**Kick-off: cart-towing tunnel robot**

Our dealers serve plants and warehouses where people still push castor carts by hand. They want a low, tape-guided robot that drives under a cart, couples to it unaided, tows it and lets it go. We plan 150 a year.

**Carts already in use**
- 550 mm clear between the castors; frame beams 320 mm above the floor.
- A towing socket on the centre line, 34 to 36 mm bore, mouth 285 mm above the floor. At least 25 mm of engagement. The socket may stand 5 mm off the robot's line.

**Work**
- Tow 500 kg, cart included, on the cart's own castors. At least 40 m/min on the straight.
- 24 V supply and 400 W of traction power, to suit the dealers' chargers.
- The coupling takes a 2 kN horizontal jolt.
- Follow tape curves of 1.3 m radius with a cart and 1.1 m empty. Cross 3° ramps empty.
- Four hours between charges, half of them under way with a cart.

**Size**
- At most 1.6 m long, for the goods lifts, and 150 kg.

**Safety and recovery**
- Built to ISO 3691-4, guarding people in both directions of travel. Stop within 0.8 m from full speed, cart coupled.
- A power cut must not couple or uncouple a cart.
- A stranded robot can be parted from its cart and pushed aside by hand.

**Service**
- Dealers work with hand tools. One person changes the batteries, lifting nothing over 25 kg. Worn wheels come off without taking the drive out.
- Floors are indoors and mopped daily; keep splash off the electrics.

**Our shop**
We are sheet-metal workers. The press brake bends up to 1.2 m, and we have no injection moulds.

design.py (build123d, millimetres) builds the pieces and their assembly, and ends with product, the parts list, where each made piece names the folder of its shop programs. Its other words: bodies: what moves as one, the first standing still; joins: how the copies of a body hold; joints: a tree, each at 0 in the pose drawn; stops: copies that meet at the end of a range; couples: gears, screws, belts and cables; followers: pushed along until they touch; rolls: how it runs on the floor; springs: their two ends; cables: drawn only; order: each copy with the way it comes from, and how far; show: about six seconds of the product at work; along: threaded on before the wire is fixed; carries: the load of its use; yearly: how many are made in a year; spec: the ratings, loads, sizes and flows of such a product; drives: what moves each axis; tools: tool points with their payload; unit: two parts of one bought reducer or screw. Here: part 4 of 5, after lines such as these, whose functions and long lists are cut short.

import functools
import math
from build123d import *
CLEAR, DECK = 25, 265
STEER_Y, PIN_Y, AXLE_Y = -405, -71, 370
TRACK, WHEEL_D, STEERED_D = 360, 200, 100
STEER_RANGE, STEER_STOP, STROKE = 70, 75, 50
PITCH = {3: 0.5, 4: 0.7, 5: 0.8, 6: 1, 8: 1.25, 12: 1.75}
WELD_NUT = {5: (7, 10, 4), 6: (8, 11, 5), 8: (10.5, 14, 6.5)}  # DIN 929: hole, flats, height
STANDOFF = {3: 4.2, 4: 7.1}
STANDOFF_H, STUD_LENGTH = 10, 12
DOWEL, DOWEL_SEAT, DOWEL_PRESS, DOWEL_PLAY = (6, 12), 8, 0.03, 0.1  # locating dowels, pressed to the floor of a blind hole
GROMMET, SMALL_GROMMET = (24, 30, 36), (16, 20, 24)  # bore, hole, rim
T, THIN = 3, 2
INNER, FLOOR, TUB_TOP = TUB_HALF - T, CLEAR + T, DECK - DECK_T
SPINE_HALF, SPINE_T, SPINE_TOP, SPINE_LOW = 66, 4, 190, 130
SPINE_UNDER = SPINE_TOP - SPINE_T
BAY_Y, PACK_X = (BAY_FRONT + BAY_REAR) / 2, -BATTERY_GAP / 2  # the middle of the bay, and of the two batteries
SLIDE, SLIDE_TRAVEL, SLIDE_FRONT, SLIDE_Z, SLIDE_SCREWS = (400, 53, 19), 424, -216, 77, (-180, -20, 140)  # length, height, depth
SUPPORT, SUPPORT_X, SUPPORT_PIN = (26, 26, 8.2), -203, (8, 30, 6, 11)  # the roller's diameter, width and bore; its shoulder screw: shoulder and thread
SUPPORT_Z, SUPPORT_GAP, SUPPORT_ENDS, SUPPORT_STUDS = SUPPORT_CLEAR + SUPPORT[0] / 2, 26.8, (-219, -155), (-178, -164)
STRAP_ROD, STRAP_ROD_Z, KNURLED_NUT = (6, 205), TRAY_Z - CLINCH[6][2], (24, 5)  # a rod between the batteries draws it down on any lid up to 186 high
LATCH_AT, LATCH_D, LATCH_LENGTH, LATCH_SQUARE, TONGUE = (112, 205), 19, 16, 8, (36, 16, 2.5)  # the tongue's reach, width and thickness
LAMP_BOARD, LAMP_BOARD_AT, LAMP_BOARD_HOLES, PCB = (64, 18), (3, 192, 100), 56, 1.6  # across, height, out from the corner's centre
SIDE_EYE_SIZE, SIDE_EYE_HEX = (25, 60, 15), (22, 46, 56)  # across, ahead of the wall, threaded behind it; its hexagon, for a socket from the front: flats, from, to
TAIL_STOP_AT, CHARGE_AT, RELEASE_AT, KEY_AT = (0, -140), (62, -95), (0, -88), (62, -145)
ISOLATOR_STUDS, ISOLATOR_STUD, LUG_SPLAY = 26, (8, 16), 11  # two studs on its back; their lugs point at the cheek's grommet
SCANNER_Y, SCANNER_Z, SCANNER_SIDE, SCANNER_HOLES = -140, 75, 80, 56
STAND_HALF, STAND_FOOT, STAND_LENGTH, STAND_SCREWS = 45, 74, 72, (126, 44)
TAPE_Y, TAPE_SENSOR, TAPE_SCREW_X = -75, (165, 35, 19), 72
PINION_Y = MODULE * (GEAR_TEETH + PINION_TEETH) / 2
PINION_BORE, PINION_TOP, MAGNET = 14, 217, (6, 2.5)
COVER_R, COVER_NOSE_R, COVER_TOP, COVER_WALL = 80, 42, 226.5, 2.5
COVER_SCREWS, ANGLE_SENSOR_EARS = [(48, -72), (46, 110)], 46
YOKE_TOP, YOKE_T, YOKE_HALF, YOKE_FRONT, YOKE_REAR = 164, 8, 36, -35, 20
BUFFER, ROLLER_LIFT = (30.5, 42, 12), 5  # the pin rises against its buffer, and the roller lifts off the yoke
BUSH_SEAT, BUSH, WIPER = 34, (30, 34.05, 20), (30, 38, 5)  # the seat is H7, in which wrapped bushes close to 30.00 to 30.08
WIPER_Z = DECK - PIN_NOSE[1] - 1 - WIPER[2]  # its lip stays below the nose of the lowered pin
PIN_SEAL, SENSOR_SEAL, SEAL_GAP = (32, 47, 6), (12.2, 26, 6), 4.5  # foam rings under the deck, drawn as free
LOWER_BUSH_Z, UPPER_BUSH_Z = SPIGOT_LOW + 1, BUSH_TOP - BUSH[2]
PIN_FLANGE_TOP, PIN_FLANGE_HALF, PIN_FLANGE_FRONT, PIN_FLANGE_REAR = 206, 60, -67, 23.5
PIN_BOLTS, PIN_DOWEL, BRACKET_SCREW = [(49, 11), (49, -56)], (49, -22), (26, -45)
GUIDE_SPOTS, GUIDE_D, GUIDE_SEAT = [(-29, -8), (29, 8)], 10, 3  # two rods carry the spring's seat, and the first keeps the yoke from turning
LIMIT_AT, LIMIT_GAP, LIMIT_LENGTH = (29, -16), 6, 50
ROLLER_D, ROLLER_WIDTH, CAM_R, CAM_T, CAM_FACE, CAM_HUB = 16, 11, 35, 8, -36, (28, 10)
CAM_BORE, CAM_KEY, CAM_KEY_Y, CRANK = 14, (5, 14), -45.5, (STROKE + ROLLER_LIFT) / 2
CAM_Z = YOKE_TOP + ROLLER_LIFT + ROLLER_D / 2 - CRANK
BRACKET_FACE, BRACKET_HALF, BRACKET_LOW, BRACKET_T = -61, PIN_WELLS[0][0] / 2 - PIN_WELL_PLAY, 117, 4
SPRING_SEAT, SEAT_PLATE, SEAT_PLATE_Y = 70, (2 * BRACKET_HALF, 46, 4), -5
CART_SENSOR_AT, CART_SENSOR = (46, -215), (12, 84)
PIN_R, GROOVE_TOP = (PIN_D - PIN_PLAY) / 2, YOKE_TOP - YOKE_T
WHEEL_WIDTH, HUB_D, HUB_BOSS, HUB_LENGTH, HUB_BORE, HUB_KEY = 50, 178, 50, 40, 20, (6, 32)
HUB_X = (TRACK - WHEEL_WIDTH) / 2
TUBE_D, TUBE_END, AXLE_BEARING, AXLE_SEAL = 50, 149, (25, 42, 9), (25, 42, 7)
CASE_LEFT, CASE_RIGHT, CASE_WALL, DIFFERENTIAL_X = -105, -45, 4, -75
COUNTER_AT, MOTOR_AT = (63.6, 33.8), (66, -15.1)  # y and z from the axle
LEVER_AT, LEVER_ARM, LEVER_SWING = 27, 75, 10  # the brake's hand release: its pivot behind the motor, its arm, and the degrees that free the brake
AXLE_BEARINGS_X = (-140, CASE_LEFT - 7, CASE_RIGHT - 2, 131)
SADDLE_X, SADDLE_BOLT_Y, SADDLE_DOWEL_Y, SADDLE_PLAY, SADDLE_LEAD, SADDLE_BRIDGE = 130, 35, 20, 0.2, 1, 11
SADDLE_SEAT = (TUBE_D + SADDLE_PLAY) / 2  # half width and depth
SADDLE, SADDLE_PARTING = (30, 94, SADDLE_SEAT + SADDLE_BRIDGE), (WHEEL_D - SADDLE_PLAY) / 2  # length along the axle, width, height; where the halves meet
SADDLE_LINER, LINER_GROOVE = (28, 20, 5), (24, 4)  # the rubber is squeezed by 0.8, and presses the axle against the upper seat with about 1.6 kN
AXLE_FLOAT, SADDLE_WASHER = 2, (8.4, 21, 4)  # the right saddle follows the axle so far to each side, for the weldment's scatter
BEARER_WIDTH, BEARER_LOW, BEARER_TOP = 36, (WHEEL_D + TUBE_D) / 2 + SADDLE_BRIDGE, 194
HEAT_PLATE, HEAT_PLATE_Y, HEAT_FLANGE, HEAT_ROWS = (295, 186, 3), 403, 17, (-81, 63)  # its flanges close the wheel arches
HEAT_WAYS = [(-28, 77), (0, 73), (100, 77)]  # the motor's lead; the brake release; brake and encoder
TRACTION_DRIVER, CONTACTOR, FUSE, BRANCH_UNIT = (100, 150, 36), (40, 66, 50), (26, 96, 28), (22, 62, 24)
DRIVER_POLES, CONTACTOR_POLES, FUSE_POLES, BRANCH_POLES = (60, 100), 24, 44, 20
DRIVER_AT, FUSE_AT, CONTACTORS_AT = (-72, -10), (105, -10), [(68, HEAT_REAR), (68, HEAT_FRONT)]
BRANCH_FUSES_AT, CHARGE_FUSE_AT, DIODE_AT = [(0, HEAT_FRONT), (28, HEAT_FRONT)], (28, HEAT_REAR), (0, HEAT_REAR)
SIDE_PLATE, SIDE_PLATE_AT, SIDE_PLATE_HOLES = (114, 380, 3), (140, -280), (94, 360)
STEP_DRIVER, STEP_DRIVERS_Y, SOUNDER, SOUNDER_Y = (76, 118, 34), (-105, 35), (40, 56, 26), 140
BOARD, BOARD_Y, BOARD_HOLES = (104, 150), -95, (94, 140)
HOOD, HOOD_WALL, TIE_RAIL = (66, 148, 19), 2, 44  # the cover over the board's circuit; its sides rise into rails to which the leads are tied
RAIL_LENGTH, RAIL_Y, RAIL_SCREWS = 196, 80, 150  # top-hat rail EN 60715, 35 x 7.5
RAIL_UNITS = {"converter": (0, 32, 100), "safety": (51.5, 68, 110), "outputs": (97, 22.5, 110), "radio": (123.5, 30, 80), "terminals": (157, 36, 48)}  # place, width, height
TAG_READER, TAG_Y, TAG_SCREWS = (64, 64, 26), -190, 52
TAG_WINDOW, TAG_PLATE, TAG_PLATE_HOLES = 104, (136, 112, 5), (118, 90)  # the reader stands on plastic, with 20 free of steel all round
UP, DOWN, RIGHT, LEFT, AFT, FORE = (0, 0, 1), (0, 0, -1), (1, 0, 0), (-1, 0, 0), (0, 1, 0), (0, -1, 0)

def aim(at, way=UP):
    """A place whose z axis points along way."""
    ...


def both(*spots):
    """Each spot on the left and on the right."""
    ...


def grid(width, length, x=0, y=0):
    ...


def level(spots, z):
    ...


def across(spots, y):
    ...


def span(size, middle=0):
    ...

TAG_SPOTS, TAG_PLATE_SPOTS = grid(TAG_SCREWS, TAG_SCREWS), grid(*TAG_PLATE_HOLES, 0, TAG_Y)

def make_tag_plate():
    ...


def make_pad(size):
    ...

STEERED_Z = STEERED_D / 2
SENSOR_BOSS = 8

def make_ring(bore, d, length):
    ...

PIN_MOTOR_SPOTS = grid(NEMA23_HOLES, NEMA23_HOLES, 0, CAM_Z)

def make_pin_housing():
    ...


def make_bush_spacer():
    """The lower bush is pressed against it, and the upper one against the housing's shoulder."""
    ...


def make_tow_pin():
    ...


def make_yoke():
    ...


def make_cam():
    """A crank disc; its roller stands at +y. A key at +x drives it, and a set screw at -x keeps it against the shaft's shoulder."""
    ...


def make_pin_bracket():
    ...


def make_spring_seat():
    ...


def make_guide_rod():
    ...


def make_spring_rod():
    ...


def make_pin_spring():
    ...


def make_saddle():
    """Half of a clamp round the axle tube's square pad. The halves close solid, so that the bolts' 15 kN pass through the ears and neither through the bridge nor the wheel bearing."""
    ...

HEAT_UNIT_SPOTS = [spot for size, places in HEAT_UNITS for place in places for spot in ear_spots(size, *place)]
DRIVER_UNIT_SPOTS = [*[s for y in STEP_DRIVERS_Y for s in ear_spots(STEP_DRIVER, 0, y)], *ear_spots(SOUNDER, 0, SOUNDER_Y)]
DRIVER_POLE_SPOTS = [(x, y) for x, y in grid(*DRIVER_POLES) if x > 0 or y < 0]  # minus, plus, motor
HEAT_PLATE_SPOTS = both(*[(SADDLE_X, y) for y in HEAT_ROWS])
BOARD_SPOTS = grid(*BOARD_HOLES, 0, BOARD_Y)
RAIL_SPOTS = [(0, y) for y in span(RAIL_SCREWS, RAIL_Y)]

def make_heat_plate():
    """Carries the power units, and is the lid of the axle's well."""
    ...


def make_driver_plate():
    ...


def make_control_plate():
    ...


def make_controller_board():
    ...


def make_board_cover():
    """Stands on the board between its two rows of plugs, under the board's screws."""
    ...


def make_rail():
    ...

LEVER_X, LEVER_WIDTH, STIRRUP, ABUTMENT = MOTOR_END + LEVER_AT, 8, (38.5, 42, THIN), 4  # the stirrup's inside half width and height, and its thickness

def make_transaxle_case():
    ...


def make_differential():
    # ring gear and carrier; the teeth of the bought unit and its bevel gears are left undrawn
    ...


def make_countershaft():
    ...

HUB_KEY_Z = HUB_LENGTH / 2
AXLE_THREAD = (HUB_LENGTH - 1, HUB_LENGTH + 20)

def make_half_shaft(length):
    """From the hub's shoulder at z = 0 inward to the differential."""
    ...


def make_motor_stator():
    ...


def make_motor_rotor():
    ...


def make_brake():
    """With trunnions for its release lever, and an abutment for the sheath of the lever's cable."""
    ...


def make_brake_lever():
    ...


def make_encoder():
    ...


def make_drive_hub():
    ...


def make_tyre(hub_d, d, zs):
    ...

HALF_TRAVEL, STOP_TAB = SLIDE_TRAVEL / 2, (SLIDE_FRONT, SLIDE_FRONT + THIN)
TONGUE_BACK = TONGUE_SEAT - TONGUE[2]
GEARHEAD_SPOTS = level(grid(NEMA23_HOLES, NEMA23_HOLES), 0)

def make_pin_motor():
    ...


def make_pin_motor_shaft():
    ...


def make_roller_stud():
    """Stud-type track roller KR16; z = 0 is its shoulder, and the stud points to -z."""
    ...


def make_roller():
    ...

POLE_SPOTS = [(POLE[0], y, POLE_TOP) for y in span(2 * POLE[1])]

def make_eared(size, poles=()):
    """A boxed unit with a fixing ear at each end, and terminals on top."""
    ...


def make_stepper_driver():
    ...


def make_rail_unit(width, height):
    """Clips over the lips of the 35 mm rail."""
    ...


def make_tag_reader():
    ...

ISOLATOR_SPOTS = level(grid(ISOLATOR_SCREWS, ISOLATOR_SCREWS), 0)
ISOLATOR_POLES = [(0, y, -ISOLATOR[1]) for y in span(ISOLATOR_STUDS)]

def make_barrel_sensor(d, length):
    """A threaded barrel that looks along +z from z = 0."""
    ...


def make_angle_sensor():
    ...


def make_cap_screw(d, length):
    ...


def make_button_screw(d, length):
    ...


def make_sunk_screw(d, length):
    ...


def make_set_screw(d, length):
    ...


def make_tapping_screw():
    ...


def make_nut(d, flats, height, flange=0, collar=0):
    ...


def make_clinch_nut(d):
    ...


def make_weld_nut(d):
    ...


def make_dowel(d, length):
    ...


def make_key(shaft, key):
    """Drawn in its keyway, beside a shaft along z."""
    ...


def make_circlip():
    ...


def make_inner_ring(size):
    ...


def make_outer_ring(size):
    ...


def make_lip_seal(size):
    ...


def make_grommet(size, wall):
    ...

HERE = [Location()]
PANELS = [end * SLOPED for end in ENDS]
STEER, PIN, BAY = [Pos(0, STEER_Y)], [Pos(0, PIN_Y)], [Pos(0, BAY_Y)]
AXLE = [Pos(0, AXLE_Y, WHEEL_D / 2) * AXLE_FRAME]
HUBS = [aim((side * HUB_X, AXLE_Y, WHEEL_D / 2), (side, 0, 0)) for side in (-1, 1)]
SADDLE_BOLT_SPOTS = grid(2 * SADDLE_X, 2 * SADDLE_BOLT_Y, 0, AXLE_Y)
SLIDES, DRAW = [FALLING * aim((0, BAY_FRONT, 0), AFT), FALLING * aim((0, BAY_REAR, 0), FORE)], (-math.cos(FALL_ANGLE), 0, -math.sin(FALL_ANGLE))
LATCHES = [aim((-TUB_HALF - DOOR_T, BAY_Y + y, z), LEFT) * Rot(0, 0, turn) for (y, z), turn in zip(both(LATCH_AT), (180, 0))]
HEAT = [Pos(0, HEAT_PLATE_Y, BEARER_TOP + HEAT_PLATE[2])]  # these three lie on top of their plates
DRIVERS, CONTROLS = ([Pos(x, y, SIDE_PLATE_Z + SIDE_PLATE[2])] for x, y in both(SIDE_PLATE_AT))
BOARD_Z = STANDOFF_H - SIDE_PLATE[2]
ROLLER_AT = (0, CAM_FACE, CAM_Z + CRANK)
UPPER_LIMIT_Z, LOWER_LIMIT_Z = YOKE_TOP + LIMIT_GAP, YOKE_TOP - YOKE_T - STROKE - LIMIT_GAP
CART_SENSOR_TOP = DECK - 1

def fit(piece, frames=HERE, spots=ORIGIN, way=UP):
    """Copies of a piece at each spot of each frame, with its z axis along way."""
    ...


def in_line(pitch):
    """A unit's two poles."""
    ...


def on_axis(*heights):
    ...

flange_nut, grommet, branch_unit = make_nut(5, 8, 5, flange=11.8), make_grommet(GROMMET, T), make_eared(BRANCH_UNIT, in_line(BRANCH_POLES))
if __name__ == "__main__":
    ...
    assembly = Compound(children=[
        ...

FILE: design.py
        *fit(make_angle_sensor(), STEER, on_axis(COVER_TOP + SENSOR_BOSS)),  # Angle sensor
        *fit(make_tapping_screw(), STEER, both((ANGLE_SENSOR_EARS / 2, 0, COVER_TOP + SENSOR_BOSS + 2))),  # Angle sensor screw

        *fit(make_pin_housing(), PIN),  # Pin housing
        *fit(make_cap_screw(8, 30), PIN, level(both(*PIN_BOLTS), PIN_FLANGE_TOP)),  # Pin housing screw
        *fit(make_dowel(*DOWEL), PIN, level(both(PIN_DOWEL), SPINE_TOP + DOWEL_SEAT), DOWN),  # Pin housing dowel
        *fit(make_ring(*BUSH), PIN, on_axis(LOWER_BUSH_Z, UPPER_BUSH_Z)),  # Pin bush
        *fit(make_bush_spacer(), PIN, on_axis(LOWER_BUSH_Z + BUSH[2])),  # Bush spacer
        *fit(make_lip_seal(WIPER), PIN, on_axis(WIPER_Z)),  # Wiper
        *fit(make_guide_rod(), PIN, level(GUIDE_SPOTS, SPRING_SEAT)),  # Guide rod
        *fit(make_cap_screw(6, 25), PIN, level(GUIDE_SPOTS, PIN_FLANGE_TOP)),  # Guide rod screw
        *fit(make_ring(*BUFFER), PIN, on_axis(YOKE_TOP)),  # Pin buffer
        *fit(make_tow_pin(), PIN),  # Tow pin
        *fit(make_yoke(), PIN, on_axis(YOKE_TOP - YOKE_T)),  # Yoke
        *fit(make_circlip(), PIN, on_axis(GROOVE_TOP - 1.2)),  # Yoke circlip
        *fit(make_pin_spring(), PIN, on_axis(SPRING_SEAT)),  # Pin spring
        *fit(make_spring_rod(), PIN, on_axis(SPRING_SEAT)),  # Spring rod
        *fit(make_spring_seat(), PIN, on_axis(SPRING_SEAT - SEAT_PLATE[2])),  # Spring seat
        *fit(make_button_screw(6, 16), PIN, on_axis(SPRING_SEAT - SEAT_PLATE[2]), DOWN),  # Spring rod screw
        *fit(make_button_screw(6, 16), PIN, level(GUIDE_SPOTS, SPRING_SEAT - SEAT_PLATE[2]), DOWN),  # Spring seat screw

        *fit(make_pin_bracket(), PIN),  # Pin bracket
        *fit(make_weld_nut(6), PIN, level(both(BRACKET_SCREW), SPINE_TOP - BRACKET_T), DOWN),  # Pin bracket nut
        *fit(make_cap_screw(6, 25), PIN, level(both(BRACKET_SCREW), PIN_FLANGE_TOP)),  # Pin bracket screw
        *fit(make_pin_motor(), PIN, [(0, BRACKET_FACE, CAM_Z)], AFT),  # Pin motor
        *fit(make_pin_motor_shaft(), PIN, [(0, BRACKET_FACE, CAM_Z)], AFT),  # Pin motor shaft
        *fit(make_button_screw(5, 12), PIN, across(PIN_MOTOR_SPOTS, BRACKET_FACE + BRACKET_T), AFT),  # Pin motor screw
        *fit(make_cam(), PIN, [(0, CAM_FACE, CAM_Z)], FORE),  # Cam
        *fit(make_key(CAM_BORE, CAM_KEY), PIN, [(0, CAM_KEY_Y, CAM_Z)], AFT),  # Cam key
        *fit(make_set_screw(4, 6), PIN, [(-CAM_BORE / 2 - 6, CAM_FACE - CAM_T - CAM_HUB[1] / 2, CAM_Z)], LEFT),  # Cam set screw
        *fit(make_roller_stud(), PIN, [ROLLER_AT], AFT),  # Roller stud
        *fit(make_roller(), [PIN[0] * Pos(0, 0.7)], [ROLLER_AT], AFT),  # Roller
        *fit(make_nut(6, 10, 5.2, collar=1.8), [PIN[0] * Pos(0, -CAM_T)], [ROLLER_AT], FORE),  # Roller nut
        *fit(make_barrel_sensor(12, LIMIT_LENGTH), [PIN[0] * aim((*LIMIT_AT, UPPER_LIMIT_Z), DOWN), PIN[0] * aim((*LIMIT_AT, LOWER_LIMIT_Z))]),  # Limit switch
        *fit(make_nut(12, 17, 4), PIN, [(*LIMIT_AT, z) for z in (PIN_FLANGE_TOP, SPINE_TOP - 4, SPRING_SEAT, SPRING_SEAT - SEAT_PLATE[2] - 4)]),  # Limit switch nut
        *fit(make_barrel_sensor(*CART_SENSOR), HERE, [(*CART_SENSOR_AT, CART_SENSOR_TOP)]),  # Cart sensor
        *fit(make_nut(12, 17, 4), HERE, [(*CART_SENSOR_AT, z) for z in (SPINE_TOP, SPINE_UNDER - 4, TUB_TOP - SEAL_GAP - 4)]),  # Cart sensor nut

        *fit(make_transaxle_case(), AXLE),  # Transaxle case
        *fit(make_differential(), AXLE),  # Differential
        *fit(make_countershaft(), AXLE, [(*COUNTER_AT, 0)]),  # Countershaft
        *fit(make_motor_stator(), AXLE, [(*MOTOR_AT, 0)]),  # Drive motor stator
        *fit(make_motor_rotor(), AXLE, [(*MOTOR_AT, 0)]),  # Drive motor rotor
        *fit(make_brake(), AXLE, [(*MOTOR_AT, 0)]),  # Drive brake
        *fit(make_brake_lever(), AXLE, [(*MOTOR_AT, 0)]),  # Brake lever
        *fit(make_encoder(), AXLE, [(*MOTOR_AT, 0)]),  # Drive encoder
        *fit(make_half_shaft(HUB_X + DIFFERENTIAL_X - 0.5), HUBS[:1]),  # Left half shaft
        *fit(make_half_shaft(HUB_X - DIFFERENTIAL_X - 0.5), HUBS[1:]),  # Right half shaft
        *fit(make_outer_ring(AXLE_BEARING), AXLE, on_axis(*AXLE_BEARINGS_X)),  # Axle bearing outer ring
        *fit(make_inner_ring(AXLE_BEARING), AXLE, on_axis(*AXLE_BEARINGS_X)),  # Axle bearing inner ring
        *fit(make_lip_seal(AXLE_SEAL), HUBS, on_axis(TUBE_END - HUB_X), DOWN),  # Axle seal
        *fit(make_key(HUB_BORE, HUB_KEY), HUBS, on_axis(HUB_KEY_Z)),  # Hub key
        *fit(make_drive_hub(), HUBS),  # Drive hub
        *fit(make_tyre(HUB_D, WHEEL_D, (0, WHEEL_WIDTH)), HUBS),  # Drive tyre
        *fit(make_ring(13, 37, 3), HUBS, on_axis(HUB_LENGTH)),  # Hub washer
        *fit(make_nut(12, 18, 10.8, collar=3.6), HUBS, on_axis(HUB_LENGTH + 3)),  # Hub nut
        *[copy for way in (UP, DOWN) for copy in fit(make_saddle(), HERE, both((SADDLE_X, AXLE_Y, SADDLE_PARTING)), way)],  # Saddle
        *fit(make_dowel(*DOWEL), HERE, [(x, y, BEARER_LOW - DOWEL_SEAT) for x in span(2 * SADDLE_X) for y in span(2 * SADDLE_DOWEL_Y, AXLE_Y)]),  # Saddle dowel
        *fit(make_pad(SADDLE_LINER), HERE, both((SADDLE_X, AXLE_Y, SADDLE_PARTING - SADDLE_SEAT - LINER_GROOVE[1]))),  # Saddle liner
        *fit(make_ring(*SADDLE_WASHER), HERE, level(SADDLE_BOLT_SPOTS, SADDLE_PARTING - SADDLE[2]), DOWN),  # Saddle washer
        *fit(make_cap_screw(8, 90), HERE, level(SADDLE_BOLT_SPOTS, SADDLE_PARTING - SADDLE[2] - SADDLE_WASHER[2]), DOWN),  # Saddle bolt

        *fit(make_heat_plate(), HEAT, on_axis(-HEAT_PLATE[2])),  # Heat plate
        *fit(make_clinch_nut(4), HEAT, level(HEAT_UNIT_SPOTS, -HEAT_PLATE[2]), DOWN),  # Power unit nut
        *fit(make_button_screw(5, 12), HEAT, level(HEAT_PLATE_SPOTS, 0)),  # Heat plate screw
        *fit(make_grommet(SMALL_GROMMET, T), HEAT, level(HEAT_WAYS, -HEAT_PLATE[2])),  # Heat plate grommet
        *fit(make_eared(TRACTION_DRIVER, DRIVER_POLE_SPOTS), HEAT, [(*DRIVER_AT, 0)]),  # Traction driver
        *fit(make_eared(CONTACTOR, in_line(CONTACTOR_POLES)), HEAT, level(CONTACTORS_AT, 0)),  # Contactor
        *fit(make_eared(FUSE, in_line(FUSE_POLES)), HEAT, [(*FUSE_AT, 0)]),  # Fuse
        *fit(branch_unit, HEAT, level(BRANCH_FUSES_AT, 0)),  # Branch fuse
        *fit(branch_unit, HEAT, [(*CHARGE_FUSE_AT, 0)]),  # Charge fuse
        *fit(branch_unit, HEAT, [(*DIODE_AT, 0)]),  # Charge diode
        *fit(make_button_screw(4, 10), HEAT, level(HEAT_UNIT_SPOTS, T)),  # Power unit screw
        *fit(make_driver_plate(), DRIVERS, on_axis(-SIDE_PLATE[2])),  # Driver plate
        *fit(make_clinch_nut(4), DRIVERS, level(DRIVER_UNIT_SPOTS, -SIDE_PLATE[2]), DOWN),  # Driver nut
        *fit(make_stepper_driver(), DRIVERS, [(0, y, 0) for y in STEP_DRIVERS_Y]),  # Stepper driver
        *fit(make_eared(SOUNDER), DRIVERS, [(0, SOUNDER_Y, 0)]),  # Sounder
        *fit(make_button_screw(4, 10), DRIVERS, level(DRIVER_UNIT_SPOTS, T)),  # Driver screw
        *fit(make_control_plate(), CONTROLS, on_axis(-SIDE_PLATE[2])),  # Control plate
        *fit(make_clinch_nut(4), CONTROLS, level(RAIL_SPOTS, -SIDE_PLATE[2]), DOWN),  # Rail nut
        *fit(make_button_screw(4, 10), DRIVERS + CONTROLS, level(grid(*SIDE_PLATE_HOLES), 0)),  # Plate screw
        *fit(make_ring(3, STANDOFF[3], STANDOFF_H), CONTROLS, level(BOARD_SPOTS, -SIDE_PLATE[2])),  # Board standoff
        *fit(make_controller_board(), CONTROLS, [(0, BOARD_Y, BOARD_Z)]),  # Controller board
        *fit(make_board_cover(), CONTROLS, [(0, BOARD_Y, BOARD_Z + PCB)]),  # Board cover
        *fit(make_button_screw(3, 10), CONTROLS, level(BOARD_SPOTS, BOARD_Z + PCB + HOOD_WALL)),  # Board screw
        *fit(make_rail(), CONTROLS, [(0, RAIL_Y, 0)]),  # Rail
        *fit(make_button_screw(4, 8), CONTROLS, level(RAIL_SPOTS, 1)),  # Rail screw
        *fit(make_rail_unit(*RAIL_UNITS["converter"][1:]), CONTROLS, [(0, RAIL_UNITS["converter"][0], 0)]),  # Converter
        *fit(make_rail_unit(*RAIL_UNITS["safety"][1:]), CONTROLS, [(0, RAIL_UNITS["safety"][0], 0)]),  # Safety controller
        *fit(make_rail_unit(*RAIL_UNITS["outputs"][1:]), CONTROLS, [(0, RAIL_UNITS["outputs"][0], 0)]),  # Safety output module
        *fit(make_rail_unit(*RAIL_UNITS["radio"][1:]), CONTROLS, [(0, RAIL_UNITS["radio"][0], 0)]),  # Radio
        *fit(make_rail_unit(*RAIL_UNITS["terminals"][1:]), CONTROLS, [(0, RAIL_UNITS["terminals"][0], 0)]),  # Terminals
        *fit(make_tag_plate(), HERE, [(0, TAG_Y, CLEAR - TAG_PLATE[2])]),  # Tag plate
        *fit(make_clinch_nut(4), HERE, level(TAG_PLATE_SPOTS, FLOOR)),  # Tag plate nut
        *fit(make_sunk_screw(4, 12), HERE, level(TAG_PLATE_SPOTS, CLEAR - TAG_PLATE[2]), DOWN),  # Tag plate screw
        *fit(make_tag_reader(), HERE, [(0, TAG_Y, CLEAR)]),  # Tag reader
        *fit(make_sunk_screw(4, 12), [Pos(0, TAG_Y)], level(TAG_SPOTS, CLEAR - TAG_PLATE[2]), DOWN),  # Tag reader screw
    ])


# ---- The product's lists
def n(name, *numbers):
    """Copies by number; a pair is a run from the first to the second."""
    return [f"{name}-{k}" for number in numbers or [1] for k in (range(number[0], number[1] + 1) if isinstance(number, tuple) else [number])]


def first(*names):
    return [f"{name}-1" for name in names]


def all_of(count, *names):
    return [copy for name in names for copy in n(name, (1, count))]


def of_end(name, end, count=1):
    return n(name, (end * count + 1, (end + 1) * count))


def joined(copies, other, how):
    return [[copy, other, how] for copy in copies]


def made(name, material, finish, **more):
    return {name: {"folder": name.lower().replace(" ", "_"), "material": material, "finish": finish, **more}}


def standard(code, *names, **more):
    return {name: {"bought": code, **more} for name in names}


def unit(code, name, material, finish, grams, threads=None, **more):
    return {name: {"bought": code, "material": material, "finish": finish, "grams": grams, **({"threads": threads} if threads else {}), **more}}


def thread(male, d, start, end, pitch=None):
    return {"male": male, "d": d, "pitch": pitch or PITCH[d], "from": list(start), "to": list(end)}


def tapped(spots, d, depth, way=DOWN):
    return [thread(False, d, spot, Vector(spot) + Vector(way) * depth) for spot in spots]


def bore(d, height, pitch=None, low=0):
    return [thread(False, d, (0, 0, low), (0, 0, height), pitch)]


def barrel(d, zs, pitch=None):
    return [thread(True, d, (0, 0, zs[0]), (0, 0, zs[1]), pitch)]


def weld_nuts(d, grams, *names):
    return standard(f"hexagon weld nut M{d}, DIN 929", *names, material="steel", finish="steel", grams=grams, threads=bore(d, WELD_NUT[d][2], low=-0.9))


STEEL, ALUMINIUM, SHEET_ALUMINIUM = "structural steel S355", "aluminium 6061-T6", "aluminium 5052-H32"
GREY, BLACK, ORANGE = "#7b7c82 paint", "#232326 paint", "#f2591a plastic"
TRANSAXLE = "transaxle: 30:1 spur gearbox with differential, brushless motor 24 V 400 W 2200 rpm with Hall sensors, spring brake 1 N m with hand release and its switch, two-channel safety encoder"
DRIVE_WHEEL = "polyurethane drive wheel 200 x 50, tread cast on a cast-iron centre, bore 20 H7 with keyway, 800 kg"
STEERED_WHEEL = "cast-iron wheel 100 x 40 with a cast polyurethane tread and two sealed bearings 6202, 300 kg"
DRAWER_SLIDE = "heavy-duty ball-bearing drawer slide 53 x 400, travel 424, with end stops, 120 kg a pair"
LATCH = "quarter-turn latch 19 mm with detents, for a 6 mm hexagon key"
RELEASE = "cable control 22 mm, quarter-turn handle with detents, 14 mm stroke"
CHARGE_SOCKET = "keyed charge socket 24 V 25 A with pilot contact and rubber cap, 22 mm"
STEER_DRIVE = "stepper motor 57 mm 1.2 N m 24 V with 5:1 planetary gearbox"
PIN_DRIVE = "stepper motor 57 mm 1.2 N m 24 V with 20:1 planetary gearbox and spring-applied brake 0.5 N m"
STEM_BEARING = "angular contact ball bearing 7205 2RS, 25 x 52 x 15"
SCANNER = "safety laser scanner 270 deg, category 3, switched fields, 24 V 6 W"
DISPLAY = "touch display 7 inch, 24 V 5 W"
STOP = "emergency stop button 22 mm, mushroom head, twist release, 2 NC"
BUTTON = "lit push button 22 mm, momentary, 24 V"
BATTERY_PLUG = "two-pole drawer connector 75 A with guide pins, 2 mm float"
PANEL_THREAD = barrel(22, (-14, 0), 1)

# Screws that have no self-locking or serrated nut are fitted with medium thread-locker; the strap's knob is tightened by hand.
pieces = {
    **made("Tub", STEEL, GREY), **made("End bulkhead", STEEL, GREY), **made("Bay bulkhead", STEEL, GREY), **made("Spine", STEEL, GREY), **made("Spine web", STEEL, GREY),
    **made("Axle bearer", STEEL, GREY), **made("Well wall", STEEL, GREY), **made("Well end", STEEL, GREY), **made("Wheel arch", STEEL, GREY), **made("Splash shelf", STEEL, GREY),
    **made("Front deck", SHEET_ALUMINIUM, BLACK), **made("Rear deck", SHEET_ALUMINIUM, BLACK), **made("Skid", "acetal (POM)", "black plastic"),
    **made("Wheel cover", SHEET_ALUMINIUM, GREY), **made("Tag plate", "acetal (POM)", "black plastic"), **made("Left cheek", STEEL, "zinc steel"), **made("Right cheek", STEEL, "zinc steel"),
    **made("Tray", STEEL, "zinc steel"), **made("Battery strap", STEEL, "zinc steel"), **made("Battery door", SHEET_ALUMINIUM, GREY),
    **made("Battery post", STEEL, "zinc steel"), **made("Support bracket", STEEL, "zinc steel"), **made("Support roller", "acetal (POM)", "black plastic"),
    **made("Bumper", "ABS", ORANGE), **made("Brow", "ABS", ORANGE), **made("Console", SHEET_ALUMINIUM, "#333335 paint"), **made("Tail panel", SHEET_ALUMINIUM, "#333335 paint"),
    **made("Slot floor", SHEET_ALUMINIUM, "black paint"), **made("Slot roof", SHEET_ALUMINIUM, "black paint"), **made("Belly plate", SHEET_ALUMINIUM, "black paint"),
    **made("Scanner stand", SHEET_ALUMINIUM, "black paint"), **made("Scanner pocket", "PA12", "black plastic"), **made("Chin", "PA12", "#38383a plastic"), **made("Brow trim", "PA12", "#38383a plastic"),
    **made("Left vent", "PA12", "black plastic"), **made("Right vent", "PA12", "black plastic"), **made("Left lens", "PETG", "#ffc21e plastic"), **made("Right lens", "PETG", "#ffc21e plastic"),
    **made("Lamp board", "FR4", "white plastic"), **made("Controller board", "FR4", "green plastic"), **made("Junction board", "FR4", "green plastic"), **made("Board cover", "PA12", "dark grey plastic"),
    **made("Steering housing", ALUMINIUM, "aluminium"), **made("Stem", "alloy steel 42CrMo4", "blackened steel"), **made("Fork", STEEL, "zinc steel"),
    **made("Stem spacer", "stainless steel 303", "stainless steel"),
    **made("Steering gear", "steel C45", "blackened steel"), **made("Pinion", "alloy steel 42CrMo4", "blackened steel"), **made("Gear cover", "PA12", "dark grey plastic"),
    **made("Axle sleeve", "stainless steel 303", "stainless steel"), **made("Outer spacer", "stainless steel 303", "stainless steel"),
    **made("Pin housing", ALUMINIUM, "aluminium"), **made("Tow pin", "alloy steel 42CrMo4", "chrome"), **made("Yoke", "wear steel 450 HB", "blackened steel"), **made("Cam", "alloy steel 42CrMo4", "blackened steel"),
    **made("Pin bracket", STEEL, "zinc steel"), **made("Spring rod", "brass C360", "brass"), **made("Magnet holder", "brass C360", "brass"), **made("Pin spring", "spring steel", "steel"),
    **made("Spring seat", STEEL, "zinc steel"), **made("Guide rod", "stainless steel 303", "stainless steel"), **made("Bush spacer", ALUMINIUM, "aluminium"), **made("Saddle", ALUMINIUM, "aluminium"),
    **made("Heat plate", SHEET_ALUMINIUM, "aluminium"), **made("Driver plate", SHEET_ALUMINIUM, "aluminium"), **made("Control plate", SHEET_ALUMINIUM, "aluminium"),

    **standard("ISO10642 M5x12", "Deck screw", "Wheel cover screw"), **standard("ISO10642 M5x10", "Drawer screw"), **standard("ISO10642 M4x12", "Tag plate screw", "Tag reader screw"),
    **standard("ISO7380 M3x6", "Junction screw"), **standard("ISO7380 M3x10", "Board screw"),
    **standard("ISO7380 M4x8", "Rail screw"), **standard("ISO7380 M4x12", "Chin screw", "Trim screw", finish="stainless steel"),
    **standard("ISO7380 M4x10", "Tape sensor screw", "Scanner screw", "Spot lamp screw", "Cover screw", "Plate screw", "Power unit screw", "Driver screw", "Main switch screw"),
    **standard("ISO7380 M5x8", "Slide screw"), **standard("ISO7380 M5x10", "Belly screw", "Stand screw", "Panel screw", "Roof screw"), **standard("ISO7380 M5x10", "Slot floor screw", finish="stainless steel"),
    **standard("ISO7380 M5x12", "Pinion screw", "Heat plate screw", "Pin motor screw", "Cheek screw"), **standard("ISO7380 M5x16", "Bumper screw", finish="stainless steel"),
    **standard("ISO7380 M6x10", "Tongue screw"), **standard("ISO7380 M6x12", "Fork screw", "Pole screw"), **standard("ISO7380 M6x16", "Skid screw", "Spring rod screw", "Spring seat screw"),
    **standard("ISO4762 M5x12", "Steering motor screw"), **standard("ISO4762 M6x25", "Pin bracket screw", "Guide rod screw"),
    **standard("ISO4762 M8x16", "Steering housing screw"), **standard("ISO4762 M8x30", "Pin housing screw"), **standard("ISO4762 M8x90", "Saddle bolt"), **standard("ISO4762 M12x90", "Axle bolt"),
    **standard("ISO4026 M4x6", "Cam set screw"), **standard("ISO4026 M8x16", "Lifting plug"), **standard("TAPPING 2.9x9.5", "Lamp board screw", "Angle sensor screw"),
    **standard("ISO7040 M12", "Axle nut", "Hub nut"), **standard("ISO10511 M4", "Plug nut", "Socket nut"), **standard("ISO7040 M5", "Strap nut"), **standard("ISO7040 M6", "Roller nut", "Support pin nut"),
    **standard("ISO4032 M8", "Switch nut", finish="brass"),
    **standard("CLINCH M4", "Chin nut", "Trim nut", "Power unit nut", "Driver nut", "Rail nut", "Tag plate nut"), **standard("CLINCH M5", "Tray nut", "Stand nut", "Panel nut", "Slide nut", "Wheel cover nut"),
    **standard("CLINCH M6", "Strap rod nut"), **standard("ROD M6x205", "Strap rod"), **unit("flat knurled nut M6, 24 x 5, with a locking patch", "Strap knob", "steel", "zinc steel", 16, bore(STRAP_ROD[0], KNURLED_NUT[1])),
    **standard("STUD M5x12", "Panel stud", "Display stud", "Tray stud", "Support stud"), **standard("STUD M5x10", "Drawer rail stud"), **standard("STUD M4x12", "Socket stud"),
    **standard("STANDOFF M4x10", "Floor standoff", "Battery stop"), **standard("STANDOFF M3x10", "Board standoff"), **standard("STANDOFF M3x6", "Junction standoff"),
    **standard("ISO2338 8x18", "Stop dowel"), **standard("ISO2338 8x12", "Stop post"), **standard("ISO2338 6x12", "Pin housing dowel", "Saddle dowel"), **standard("MAGNET 6x2.5", "Sensor magnet"),
    **weld_nuts(5, 1.7, "Deck nut", "Bulkhead nut", "Heat plate nut"), **weld_nuts(6, 2.5, "Skid nut", "Pin bracket nut"), **weld_nuts(8, 5.3, "Spine nut", "Bearer nut", "Lifting nut"),
    **unit("weld stud M4 x 12, ISO 13918", "Plug stud", "steel", "steel", 1.2, barrel(4, (0, STUD_LENGTH))),
    **standard("serrated flange nut M5, class 8, zinc plated, DIN 6923", "Bumper nut", "Brow nut", "Display nut", "Drawer rail nut", "Support nut", material="steel", finish="zinc steel", grams=2.1, threads=bore(5, 5)),
    **standard("rubber grommet for a 30 mm hole, 30 x 24, 3 mm panel", "End grommet", "Bay grommet", "Cheek grommet", material="rubber", finish="black rubber", grams=4),
    **unit("self-adhesive wire saddle", "Cable holder", "PA6", "white plastic", 4), **unit("self-adhesive EPDM rubber strip 3 x 40, 160 long", "Strap pad", "rubber", "black rubber", 23),
    **unit("shoulder screw 8 x 30, M6, ISO 7379, 12.9", "Support pin", "steel", "blackened steel", 19, barrel(SUPPORT_PIN[2], (-SUPPORT_PIN[3], -2.6))),
    **unit("self-adhesive EPDM foam washer 32 x 47 x 6", "Pin seal", "foam", "black rubber", 0.8), **unit("self-adhesive EPDM foam washer 12 x 26 x 6", "Sensor seal", "foam", "black rubber", 0.3),
    **unit("polyurethane buffer ring 30.5 x 42 x 12, 90 Shore A", "Pin buffer", "TPU", "#a8471f rubber", 9.5),
    **unit("feather key to DIN 6885, 5 x 5, 14 long", "Cam key", "steel C45", "bright steel", 2.5),
    **standard("rubber grommet for a 20 mm hole, 20 x 16, 2 mm panel", "Slot grommet", "Well grommet", material="rubber", finish="black rubber", grams=2),
    **unit("rubber grommet for a 20 mm hole, 20 x 16, 3 mm panel", "Heat plate grommet", "rubber", "black rubber", 2),
    **standard("sensor lock nut M12 x 1", "Limit switch nut", "Cart sensor nut", material="brass", finish="nickel", grams=4, threads=bore(12, 4, 1)),
    **unit("panel nut M22 x 1", "Ring nut", "brass", "nickel", 6, bore(22, 4, 1)),
    **unit("bearing lock nut KM4, M20 x 1, self-locking", "Stem nut", "steel", "blackened steel", 21, bore(20, 6, 1)),
    **unit("large washer ISO 7093 M6 x 18", "Skid washer", "steel", "zinc steel", 2.8), **unit("heavy washer DIN 7349 M8 x 21", "Saddle washer", "steel", "zinc steel", 9),
    **unit("self-adhesive NBR pad 20 x 28 x 5, 70 Shore A", "Saddle liner", "rubber", "black rubber", 3.5),
    **unit("large washer M5 x 20", "Pinion washer", "steel", "zinc steel", 3.4), **unit("large washer ISO 7093 M12 x 37", "Hub washer", "steel", "zinc steel", 22),
    **unit("feather key to DIN 6885, 6 x 6, 14 long", "Gear key", "steel C45", "bright steel", 3.6),
    **unit("feather key to DIN 6885, 5 x 5, 20 long", "Pinion key", "steel C45", "bright steel", 3.7),
    **unit("feather key to DIN 6885, 6 x 6, 32 long", "Hub key", "steel C45", "bright steel", 8.7),
    **unit("shaft circlip DIN 471 25 x 1.2, groove 23.9 x 1.3", "Yoke circlip", "spring steel", "blackened steel", 1.8, flexible=True),
    **unit(STEM_BEARING, "Stem bearing outer ring", "bearing steel 100Cr6", "ground steel", 85), **unit(STEM_BEARING, "Stem bearing inner ring", "bearing steel 100Cr6", "ground steel", 45),
    **unit("rotary shaft seal 32 x 52 x 7, type A, nbr", "Stem seal", "rubber", "black rubber", 19), **unit("rod wiper 30 x 38 x 5, nbr in a steel case", "Wiper", "rubber", "black rubber", 7),
    **unit("wrapped composite bush 30 x 34 x 20, PTFE lined", "Pin bush", "steel", "tin-plated steel", 30),
    **unit(DRIVE_WHEEL, "Drive hub", "cast iron", "grey paint", 2970), **unit(DRIVE_WHEEL, "Drive tyre", "polyurethane", "#a8471f rubber", 392),
    **unit(STEERED_WHEEL, "Steered hub", "cast iron", "grey paint", 745), **unit(STEERED_WHEEL, "Steered tyre", "polyurethane", "#a8471f rubber", 124), **unit(STEERED_WHEEL, "Inner spacer", "steel", "steel", 22),
    **unit(STEERED_WHEEL, "Wheel bearing outer ring", "bearing steel 100Cr6", "ground steel", 30), **unit(STEERED_WHEEL, "Wheel bearing inner ring", "bearing steel 100Cr6", "ground steel", 15),
    **unit(DRAWER_SLIDE, "Slide cabinet rail", "steel", "zinc steel", 490), **unit(DRAWER_SLIDE, "Slide middle rail", "steel", "zinc steel", 480), **unit(DRAWER_SLIDE, "Slide drawer rail", "steel", "zinc steel", 340),
    **unit(DRAWER_SLIDE, "Slide catch", "spring steel", "steel", 2.4, flexible=True),
    **unit(LATCH, "Latch housing", "zinc", "black paint", 22, barrel(LATCH_D, (-LATCH_LENGTH, 0), 1)), **unit(LATCH, "Latch plug", "zinc", "black paint", 12, tapped(on_axis(TONGUE_BACK + 0.2), 6, 11.8, UP)),
    **unit("panel nut M19 x 1", "Latch nut", "steel", "zinc steel", 3, bore(LATCH_D, 3, 1)), **unit("cranked latch tongue 36 mm, 8 mm square", "Latch tongue", "steel", "zinc steel", 15),
    **unit(RELEASE, "Brake release", "zinc", "black paint", 85, PANEL_THREAD), **unit(RELEASE, "Brake release handle", "PA6", "#e8b923 plastic", 12),
    **unit("stud-type track roller KR16", "Roller stud", "bearing steel 100Cr6", "ground steel", 7, barrel(6, (-16, -7))), **unit("stud-type track roller KR16", "Roller", "bearing steel 100Cr6", "ground steel", 12),

    **unit(TRANSAXLE, "Transaxle case", "aluminium A380", "cast aluminium", 1500), **unit(TRANSAXLE, "Differential", "steel", "steel", 1700), **unit(TRANSAXLE, "Countershaft", "steel", "steel", 580),
    **unit(TRANSAXLE, "Drive motor stator", "steel", "black paint", 2100), **unit(TRANSAXLE, "Drive motor rotor", "steel", "steel", 950),
    **unit(TRANSAXLE, "Drive brake", "steel", "zinc steel", 850), **unit(TRANSAXLE, "Brake lever", "steel", "zinc steel", 35), **unit(TRANSAXLE, "Drive encoder", "PA6", "black plastic", 60),
    **unit(TRANSAXLE, "Left half shaft", "steel", "steel", 410, barrel(12, AXLE_THREAD)), **unit(TRANSAXLE, "Right half shaft", "steel", "steel", 990, barrel(12, AXLE_THREAD)),
    **unit(TRANSAXLE, "Axle bearing outer ring", "bearing steel 100Cr6", "ground steel", 28), **unit(TRANSAXLE, "Axle bearing inner ring", "bearing steel 100Cr6", "ground steel", 14),
    **unit(TRANSAXLE, "Axle seal", "rubber", "black rubber", 13),
    **unit(STEER_DRIVE, "Steering motor", "steel", "black paint", 1450, tapped(GEARHEAD_SPOTS, 5, 10)),
    **unit(STEER_DRIVE, "Steering motor shaft", "steel", "steel", 70, tapped(on_axis(PINION_TOP - 1 - SPINE_UNDER), 5, 12)),
    **unit(PIN_DRIVE, "Pin motor", "steel", "black paint", 1850, tapped(GEARHEAD_SPOTS, 5, 10)), **unit(PIN_DRIVE, "Pin motor shaft", "steel", "steel", 65),

    **unit("AGM lead-acid battery 12 V 70 Ah, BCI group 34", "Battery", "ABS", "#1c1c1e plastic", 21800, tapped(POLE_SPOTS, 6, 12)),
    **unit(f"{BATTERY_PLUG}, socket half", "Battery socket", "PC", "black plastic", 55), **unit(f"{BATTERY_PLUG}, pin half", "Battery plug", "PC", "black plastic", 55),
    **unit(f"{BATTERY_PLUG}, pin half", "Plug bush", "brass", "nickel", 1.5),
    **unit("insulated battery link with an 80 A fuse, M6 eyes", "Link fuse", "PA6-GF30 V0", "red plastic", 25),
    **unit("ring lug 10 mm2, M6", "Battery lug", "copper", "copper", 4.5),  # the rubber boots over the four terminals are left undrawn
    **unit("fuse holder with 50 A fuse", "Fuse", "PA6-GF30 V0", "black plastic", 90), **unit("fuse holder with 10 A fuse", "Branch fuse", "PA6-GF30 V0", "black plastic", 35),
    **unit("fuse holder with 32 A fuse", "Charge fuse", "PA6-GF30 V0", "black plastic", 35), **unit("ideal diode module 60 V 50 A", "Charge diode", "aluminium", "black paint", 45),
    **unit("battery isolator main switch 48 V 100 A, rear mounted, two M8 studs", "Main switch", "PA6-GF30 V0", "black plastic", 240,
           tapped(ISOLATOR_SPOTS, 4, 10) + [thread(True, ISOLATOR_STUD[0], spot, Vector(spot) + Vector(DOWN) * ISOLATOR_STUD[1]) for spot in ISOLATOR_POLES]),
    **unit("ring lug 10 mm2, M8", "Switch lug", "copper", "copper", 5),
    **unit(CHARGE_SOCKET, "Charge socket", "PA6-GF30 V0", "black plastic", 50, PANEL_THREAD), **unit(CHARGE_SOCKET, "Charge cap", "rubber", "black rubber", 4),
    **unit("hold-to-run key switch for a 22 mm hole, 1 NO, with socket", "Recovery key switch", "PA6", "black plastic", 70, PANEL_THREAD),
    **unit("DC contactor 80 A with mirror contact, coil 24 V", "Contactor", "PA6-GF30 V0", "dark grey plastic", 330),
    **unit("brushless motor driver 24 V, 25 A, 50 A peak, CAN, two-channel safe torque off", "Traction driver", "aluminium", "#24508f paint", 650),
    **unit("stepper motor driver 24 V 4.2 A with brake output", "Stepper driver", "aluminium", "black paint", 280), **unit("sounder 24 V 0.5 W", "Sounder", "ABS", "black plastic", 40),
    **unit("top-hat rail EN 60715 35 x 7.5, 196 long", "Rail", "steel", "zinc steel", 65),
    **unit("DC-DC converter 18-36 V to 24 V 100 W, rail clip", "Converter", "aluminium", "aluminium", 420),
    **unit("modular safety controller 24 V, 20 inputs, 8 outputs of 2 A, speed and angle monitor for two channels each, CAN port, rail clip", "Safety controller", "PA6", "yellow plastic", 480),
    **unit("output module for the safety controller's side bus, 24 V, 14 outputs of 0.5 A, rail clip", "Safety output module", "PA6", "yellow plastic", 140),
    **unit("self-adhesive antenna 2.4 and 5 GHz with coaxial lead", "Antenna", "ABS", "black plastic", 25),
    **unit("wireless radio module 24 V 3 W with antenna socket, rail clip", "Radio", "ABS", "grey plastic", 180), **unit("fused terminal block 32 A, rail clip", "Terminals", "PA6", "grey plastic", 120),
    **unit("RFID tag reader 24 V 2 W", "Tag reader", "ABS", "#24508f plastic", 160, tapped(level(TAG_SPOTS, 0), 4, 10, UP)),
    **unit("magnetic tape sensor 165 mm, 24 V 2 W", "Tape sensor", "aluminium", "black paint", 200, tapped(both((TAPE_SCREW_X, 0, 0)), 4, 10)),
    **unit(SCANNER, "Scanner", "aluminium", "#141414 plastic", 500, tapped(level(grid(SCANNER_HOLES, SCANNER_HOLES), 0), 4, 10, UP)), **unit(SCANNER, "Scanner status field", "PC", "#fff3a0 plastic", 1),
    **unit("blue LED spot lamp 24 V 6 W", "Spot lamp", "aluminium", "#85878a plastic", 150, [t for side in (-1, 1) for t in tapped([(side * STAND_HALF, 0, 2)], 4, 10, (-side, 0, 0))]),
    **unit("photoelectric sensor M18 x 1, screw-in, 24 V 0.5 W", "Side sensor", "stainless steel 304", "stainless steel", 60, barrel(18, (-SIDE_EYE_SIZE[2], 0), 1)),
    **unit("photoelectric sensor M12 x 84, 24 V 0.5 W", "Cart sensor", "brass", "nickel", 40, barrel(12, (-CART_SENSOR[1], 0), 1)),
    **unit("inductive proximity switch M12, 8 mm, 24 V", "Limit switch", "brass", "nickel", 25, barrel(12, (-LIMIT_LENGTH, 0), 1)),
    **unit("two-channel absolute magnetic angle sensor 14 bit, 24 V", "Angle sensor", "PA6", "black plastic", 30),
    **unit(DISPLAY, "Display", "ABS", "black plastic", 380), **unit(DISPLAY, "Display glass", "glass", "#62dcf7 plastic", 70),
    **unit(STOP, "Stop button", "PA6", "#e8b923 plastic", 45, PANEL_THREAD), **unit(STOP, "Stop button head", "PA6", "#b3241a plastic", 14),
    **unit(BUTTON, "Push button", "stainless steel 304", "stainless steel", 30, PANEL_THREAD), **unit(BUTTON, "Push button cap", "PC", "#f3d48a plastic", 1),
}


def wheel(k):
    return [f"{('Left', 'Right')[k]} half shaft-1", *n("Axle bearing inner ring", (2 * k + 1, 2 * k + 2)), *[f"{name}-{k + 1}" for name in ("Hub key", "Drive hub", "Drive tyre", "Hub washer", "Hub nut")]]


bodies = {
    "chassis": first("Tub"),
    "fork": [*first("Stem", "Stem spacer", "Fork", "Steering gear", "Gear key", "Stop dowel", "Stem nut", "Magnet holder", "Sensor magnet", "Axle bolt", "Axle nut", "Inner spacer", "Axle sleeve"),
             *n("Fork screw", (1, 4)), *n("Outer spacer", 1, 2), *n("Stem bearing inner ring", 1, 2), *n("Wheel bearing inner ring", 1, 2)],
    "steered wheel": [*first("Steered hub", "Steered tyre"), *n("Wheel bearing outer ring", 1, 2)],
    "pinion": first("Pinion", "Steering motor shaft", "Pinion key", "Pinion washer", "Pinion screw"),
    "tow pin": first("Tow pin", "Yoke", "Yoke circlip", "Pin buffer"),
    "cam": first("Cam", "Pin motor shaft", "Cam set screw", "Cam key", "Roller stud", "Roller nut"),
    "roller": first("Roller"),
    "left wheel": wheel(0), "right wheel": wheel(1),
    "differential": first("Differential"), "countershaft": first("Countershaft"), "drive rotor": first("Drive motor rotor"),
    "release handle": first("Brake release handle"), "brake lever": first("Brake lever"),
    "front slide": n("Slide middle rail", 1), "rear slide": n("Slide middle rail", 2),
    "drawer": [*first("Tray", "Link fuse", "Battery strap", "Strap rod", "Strap rod nut", "Strap knob", "Battery socket", "Battery door", "Support bracket", "Support pin", "Support pin nut"),
               *all_of(2, "Slide drawer rail", "Slide catch", "Battery", "Battery lug", "Socket stud", "Socket nut", "Latch housing", "Latch nut", "Battery post", "Strap pad", "Support stud", "Support nut"),
               *all_of(4, "Tray nut", "Tray stud", "Battery stop", "Pole screw", "Strap nut", "Drawer screw"), *all_of(6, "Drawer rail stud", "Drawer rail nut")],
    "support roller": first("Support roller"),
    "front latch": first("Latch plug", "Latch tongue", "Tongue screw"), "rear latch": [*n("Latch plug", 2), *n("Latch tongue", 2), *n("Tongue screw", 2)],
}

joins = [
    # stitch fillet welds, made in a jig
    *joined([*all_of(2, "End bulkhead", "Bay bulkhead", "Spine web", "Well wall", "Wheel arch"), "Well end-1"], "Tub-1", "weld"),
    *joined([*first("End bulkhead", "Bay bulkhead", "Well end"), *all_of(2, "Spine web", "Well wall")], "Spine-1", "weld"),
    *joined(n("Spine web", 1, 2), "Bay bulkhead-1", "weld"), *joined(n("Well wall", 1, 2), "End bulkhead-1", "weld"), *joined(n("Well wall", 1, 2), "Well end-1", "weld"),
    *joined([*n("Axle bearer", 1, 2), "Splash shelf-1"], "Bay bulkhead-2", "weld"), *joined(all_of(2, "Axle bearer", "Wheel arch"), "End bulkhead-2", "weld"),
    # nuts, studs and posts, welded on before coating
    *joined([*n("Spine nut", (1, 4)), *n("Stop post", 1, 2)], "Spine-1", "weld"), *joined(n("Pin bracket nut", 1, 2), "Pin bracket-1", "weld"),
    *joined([*n("Deck nut", (1, 12)), *n("Lifting nut", (1, 4)), *n("Skid nut", 1, 2), *n("Plug stud", 1, 2)], "Tub-1", "weld"),
    *joined([*all_of(8, "Floor standoff", "Wheel cover nut"), *n("Tag plate nut", (1, 4))], "Tub-1", "press"), *joined([*n("Board standoff", (1, 4)), *n("Rail nut", 1, 2)], "Control plate-1", "press"),
    *joined(n("Power unit nut", (1, len(HEAT_UNIT_SPOTS))), "Heat plate-1", "press"), *joined(n("Driver nut", (1, 6)), "Driver plate-1", "press"),
    *joined([*all_of(4, "Tray nut", "Tray stud", "Battery stop"), *n("Drawer rail stud", (1, 6)), *n("Support stud", 1, 2), "Strap rod nut-1"], "Tray-1", "press"),
    *joined(n("Socket stud", 1, 2), "Battery post-2", "press"),
    *joined(n("Display stud", (1, 4)), "Console-1", "press"),
    # bearings, seals, bushes and dowels
    *joined([*n("Stem bearing outer ring", 1, 2), "Stem seal-1"], "Steering housing-1", "press"), ["Stem bearing inner ring-1", "Stem-1", "press"],
    ["Stop dowel-1", "Steering gear-1", "press"], ["Sensor magnet-1", "Magnet holder-1", "glue"], ["Magnet holder-1", "Stem-1", "glue"],
    *joined([*all_of(2, "Pin bush", "Pin housing dowel"), "Wiper-1"], "Pin housing-1", "press"), ["Yoke-1", "Tow pin-1", "press"], ["Pin buffer-1", "Yoke-1", "glue"],
    ["Yoke circlip-1", "Tow pin-1", "snap"], ["Well grommet-1", "Well end-1", "snap"], ["Cheek grommet-1", "Left cheek-2", "snap"], *joined(n("Heat plate grommet", (1, 3)), "Heat plate-1", "snap"),
    # self-adhesive pieces
    *joined(n("Cable holder", (1, 5)), "Tub-1", "glue"), ["Cable holder-6", "Axle bearer-2", "glue"], *joined(n("Strap pad", 1, 2), "Battery strap-1", "glue"), ["Antenna-1", "Slot roof-1", "glue"],
    *joined(first("Pin seal", "Sensor seal"), "Front deck-1", "glue"),
    *joined(first("Converter", "Safety controller", "Safety output module", "Radio", "Terminals"), "Rail-1", "clamp"),
]
for e, top in enumerate(first("Console", "Tail panel")):
    k = e + 1
    joins += [*joined([*of_end("Bearer nut", e, 2), *of_end("Heat plate nut", e, 2), *n("Wheel arch", k), "Splash shelf-1"], f"Axle bearer-{k}", "weld"),
              *joined(of_end("Bulkhead nut", e, 10), f"End bulkhead-{k}", "weld"),
              *joined(of_end("Slide nut", e, 3), f"Bay bulkhead-{k}", "press"), *joined(of_end("Saddle dowel", e, 2), f"Saddle-{k}", "press"), [f"Saddle liner-{k}", f"Saddle-{k + 2}", "glue"],
              *joined(of_end("End grommet", e, 3), f"End bulkhead-{k}", "snap"), *joined(of_end("Bay grommet", e, 2), f"Bay bulkhead-{k}", "snap"),
              [f"Slot grommet-{2 * k - 1}", f"Slot floor-{k}", "snap"], [f"Slot grommet-{2 * k}", f"Slot roof-{k}", "snap"],
              *joined([*of_end("Chin nut", e, 2), *of_end("Stand nut", e, 4)], f"Belly plate-{k}", "press"),
              *joined([*of_end("Trim nut", e, 2), *of_end("Junction standoff", e, 4)], f"Slot roof-{k}", "press"),
              *joined([*of_end("Panel stud", e, 6), *of_end("Panel nut", e, 4)], top, "press"),
              *joined([f"Left vent-{k}", f"Right vent-{k}"], f"Bumper-{k}", "glue"), *joined([f"Left lens-{k}", f"Right lens-{k}"], f"Brow-{k}", "glue")]


def hinge(name, on, moves, at, axis, **more):
    return {"name": name, "type": "hinge", "on": on, "moves": moves, "at": list(at), "axis": list(axis), **more}


def slide(name, on, moves, at, axis, ends, **more):
    return {"name": name, "type": "slide", "on": on, "moves": moves, "at": list(at), "axis": list(axis), "range": ends, **more}


def in_axle(y, z, x=0):
    return x, AXLE_Y + y, WHEEL_D / 2 + z


def at(frame, *spot):
    return tuple((frame * Pos(spot)).position)


def turned_by(place, way):
    return [round(v, 5) for v in (place * Pos(way)).position - place.position]


UNLATCHED = {"front latch": 90, "rear latch": 90}

joints = [
    hinge("steering", "chassis", "fork", (0, STEER_Y, SPINE_TOP), UP, range=[-STEER_RANGE, STEER_RANGE]),
    hinge("steering pinion", "chassis", "pinion", (0, STEER_Y + PINION_Y, SPINE_TOP), UP),
    hinge("steered wheel", "fork", "steered wheel", (0, STEER_Y, STEERED_Z), RIGHT),
    hinge("pin cam", "chassis", "cam", (0, PIN_Y + CAM_FACE, CAM_Z), AFT),
    hinge("cam roller", "cam", "roller", (0, PIN_Y + CAM_FACE, ROLLER_AT[2]), AFT),
    slide("tow pin", "chassis", "tow pin", (0, PIN_Y, DECK), UP, [-STROKE, 0]),
    hinge("left wheel", "chassis", "left wheel", (-TRACK / 2, AXLE_Y, WHEEL_D / 2), RIGHT),
    hinge("right wheel", "chassis", "right wheel", (TRACK / 2, AXLE_Y, WHEEL_D / 2), RIGHT),
    hinge("drive axle", "chassis", "differential", in_axle(0, 0), RIGHT),
    hinge("countershaft", "chassis", "countershaft", in_axle(*COUNTER_AT), RIGHT),
    hinge("drive rotor", "chassis", "drive rotor", in_axle(*MOTOR_AT), RIGHT),
    hinge("brake release", "chassis", "release handle", at(PANELS[1], *RELEASE_AT, 0), turned_by(PANELS[1], UP), range=[0, 90], holds_by=first("Brake release handle", "Brake release")),
    hinge("brake lever", "chassis", "brake lever", in_axle(*MOTOR_AT, LEVER_X), FORE, range=[0, LEVER_SWING]),
    *[hinge(name, "drawer", name, place.position, LEFT, range=[0, 90], holds_by=n("Latch plug", k) + n("Latch housing", k)) for k, name, place in zip((1, 2), UNLATCHED, LATCHES)],
    slide("front slide", "chassis", "front slide", SLIDES[0].position, DRAW, [0, HALF_TRAVEL], after=UNLATCHED),
    slide("rear slide", "chassis", "rear slide", SLIDES[1].position, DRAW, [0, HALF_TRAVEL], after=UNLATCHED | {"front slide": HALF_TRAVEL}),
    slide("drawer", "front slide", "drawer", (0, BAY_Y, SLIDE_Z), DRAW, [0, HALF_TRAVEL], after=UNLATCHED | {"front slide": HALF_TRAVEL, "rear slide": HALF_TRAVEL}),
    hinge("support roller", "drawer", "support roller", (SUPPORT_X, BAY_Y, SUPPORT_Z), AFT),
]


# ---- Order of assembly
def put(copies, way=None, travel=300, path=None):
    copies = [copies] if isinstance(copies, str) else copies
    if path:
        return {"put": copies, "path": [list(move) for move in path]}
    return {"put": copies, **({"from": list(way), "travel": travel} if way else {})}


def group(name, steps, way=None, travel=300, path=None):
    return [{"group": name, "steps": steps}, put(f"@{name}", way, travel, path)]


def inside(way, travel):
    """A short move inside the open tub, then up and out."""
    return [[travel * v for v in way], [0, 0, 300]]
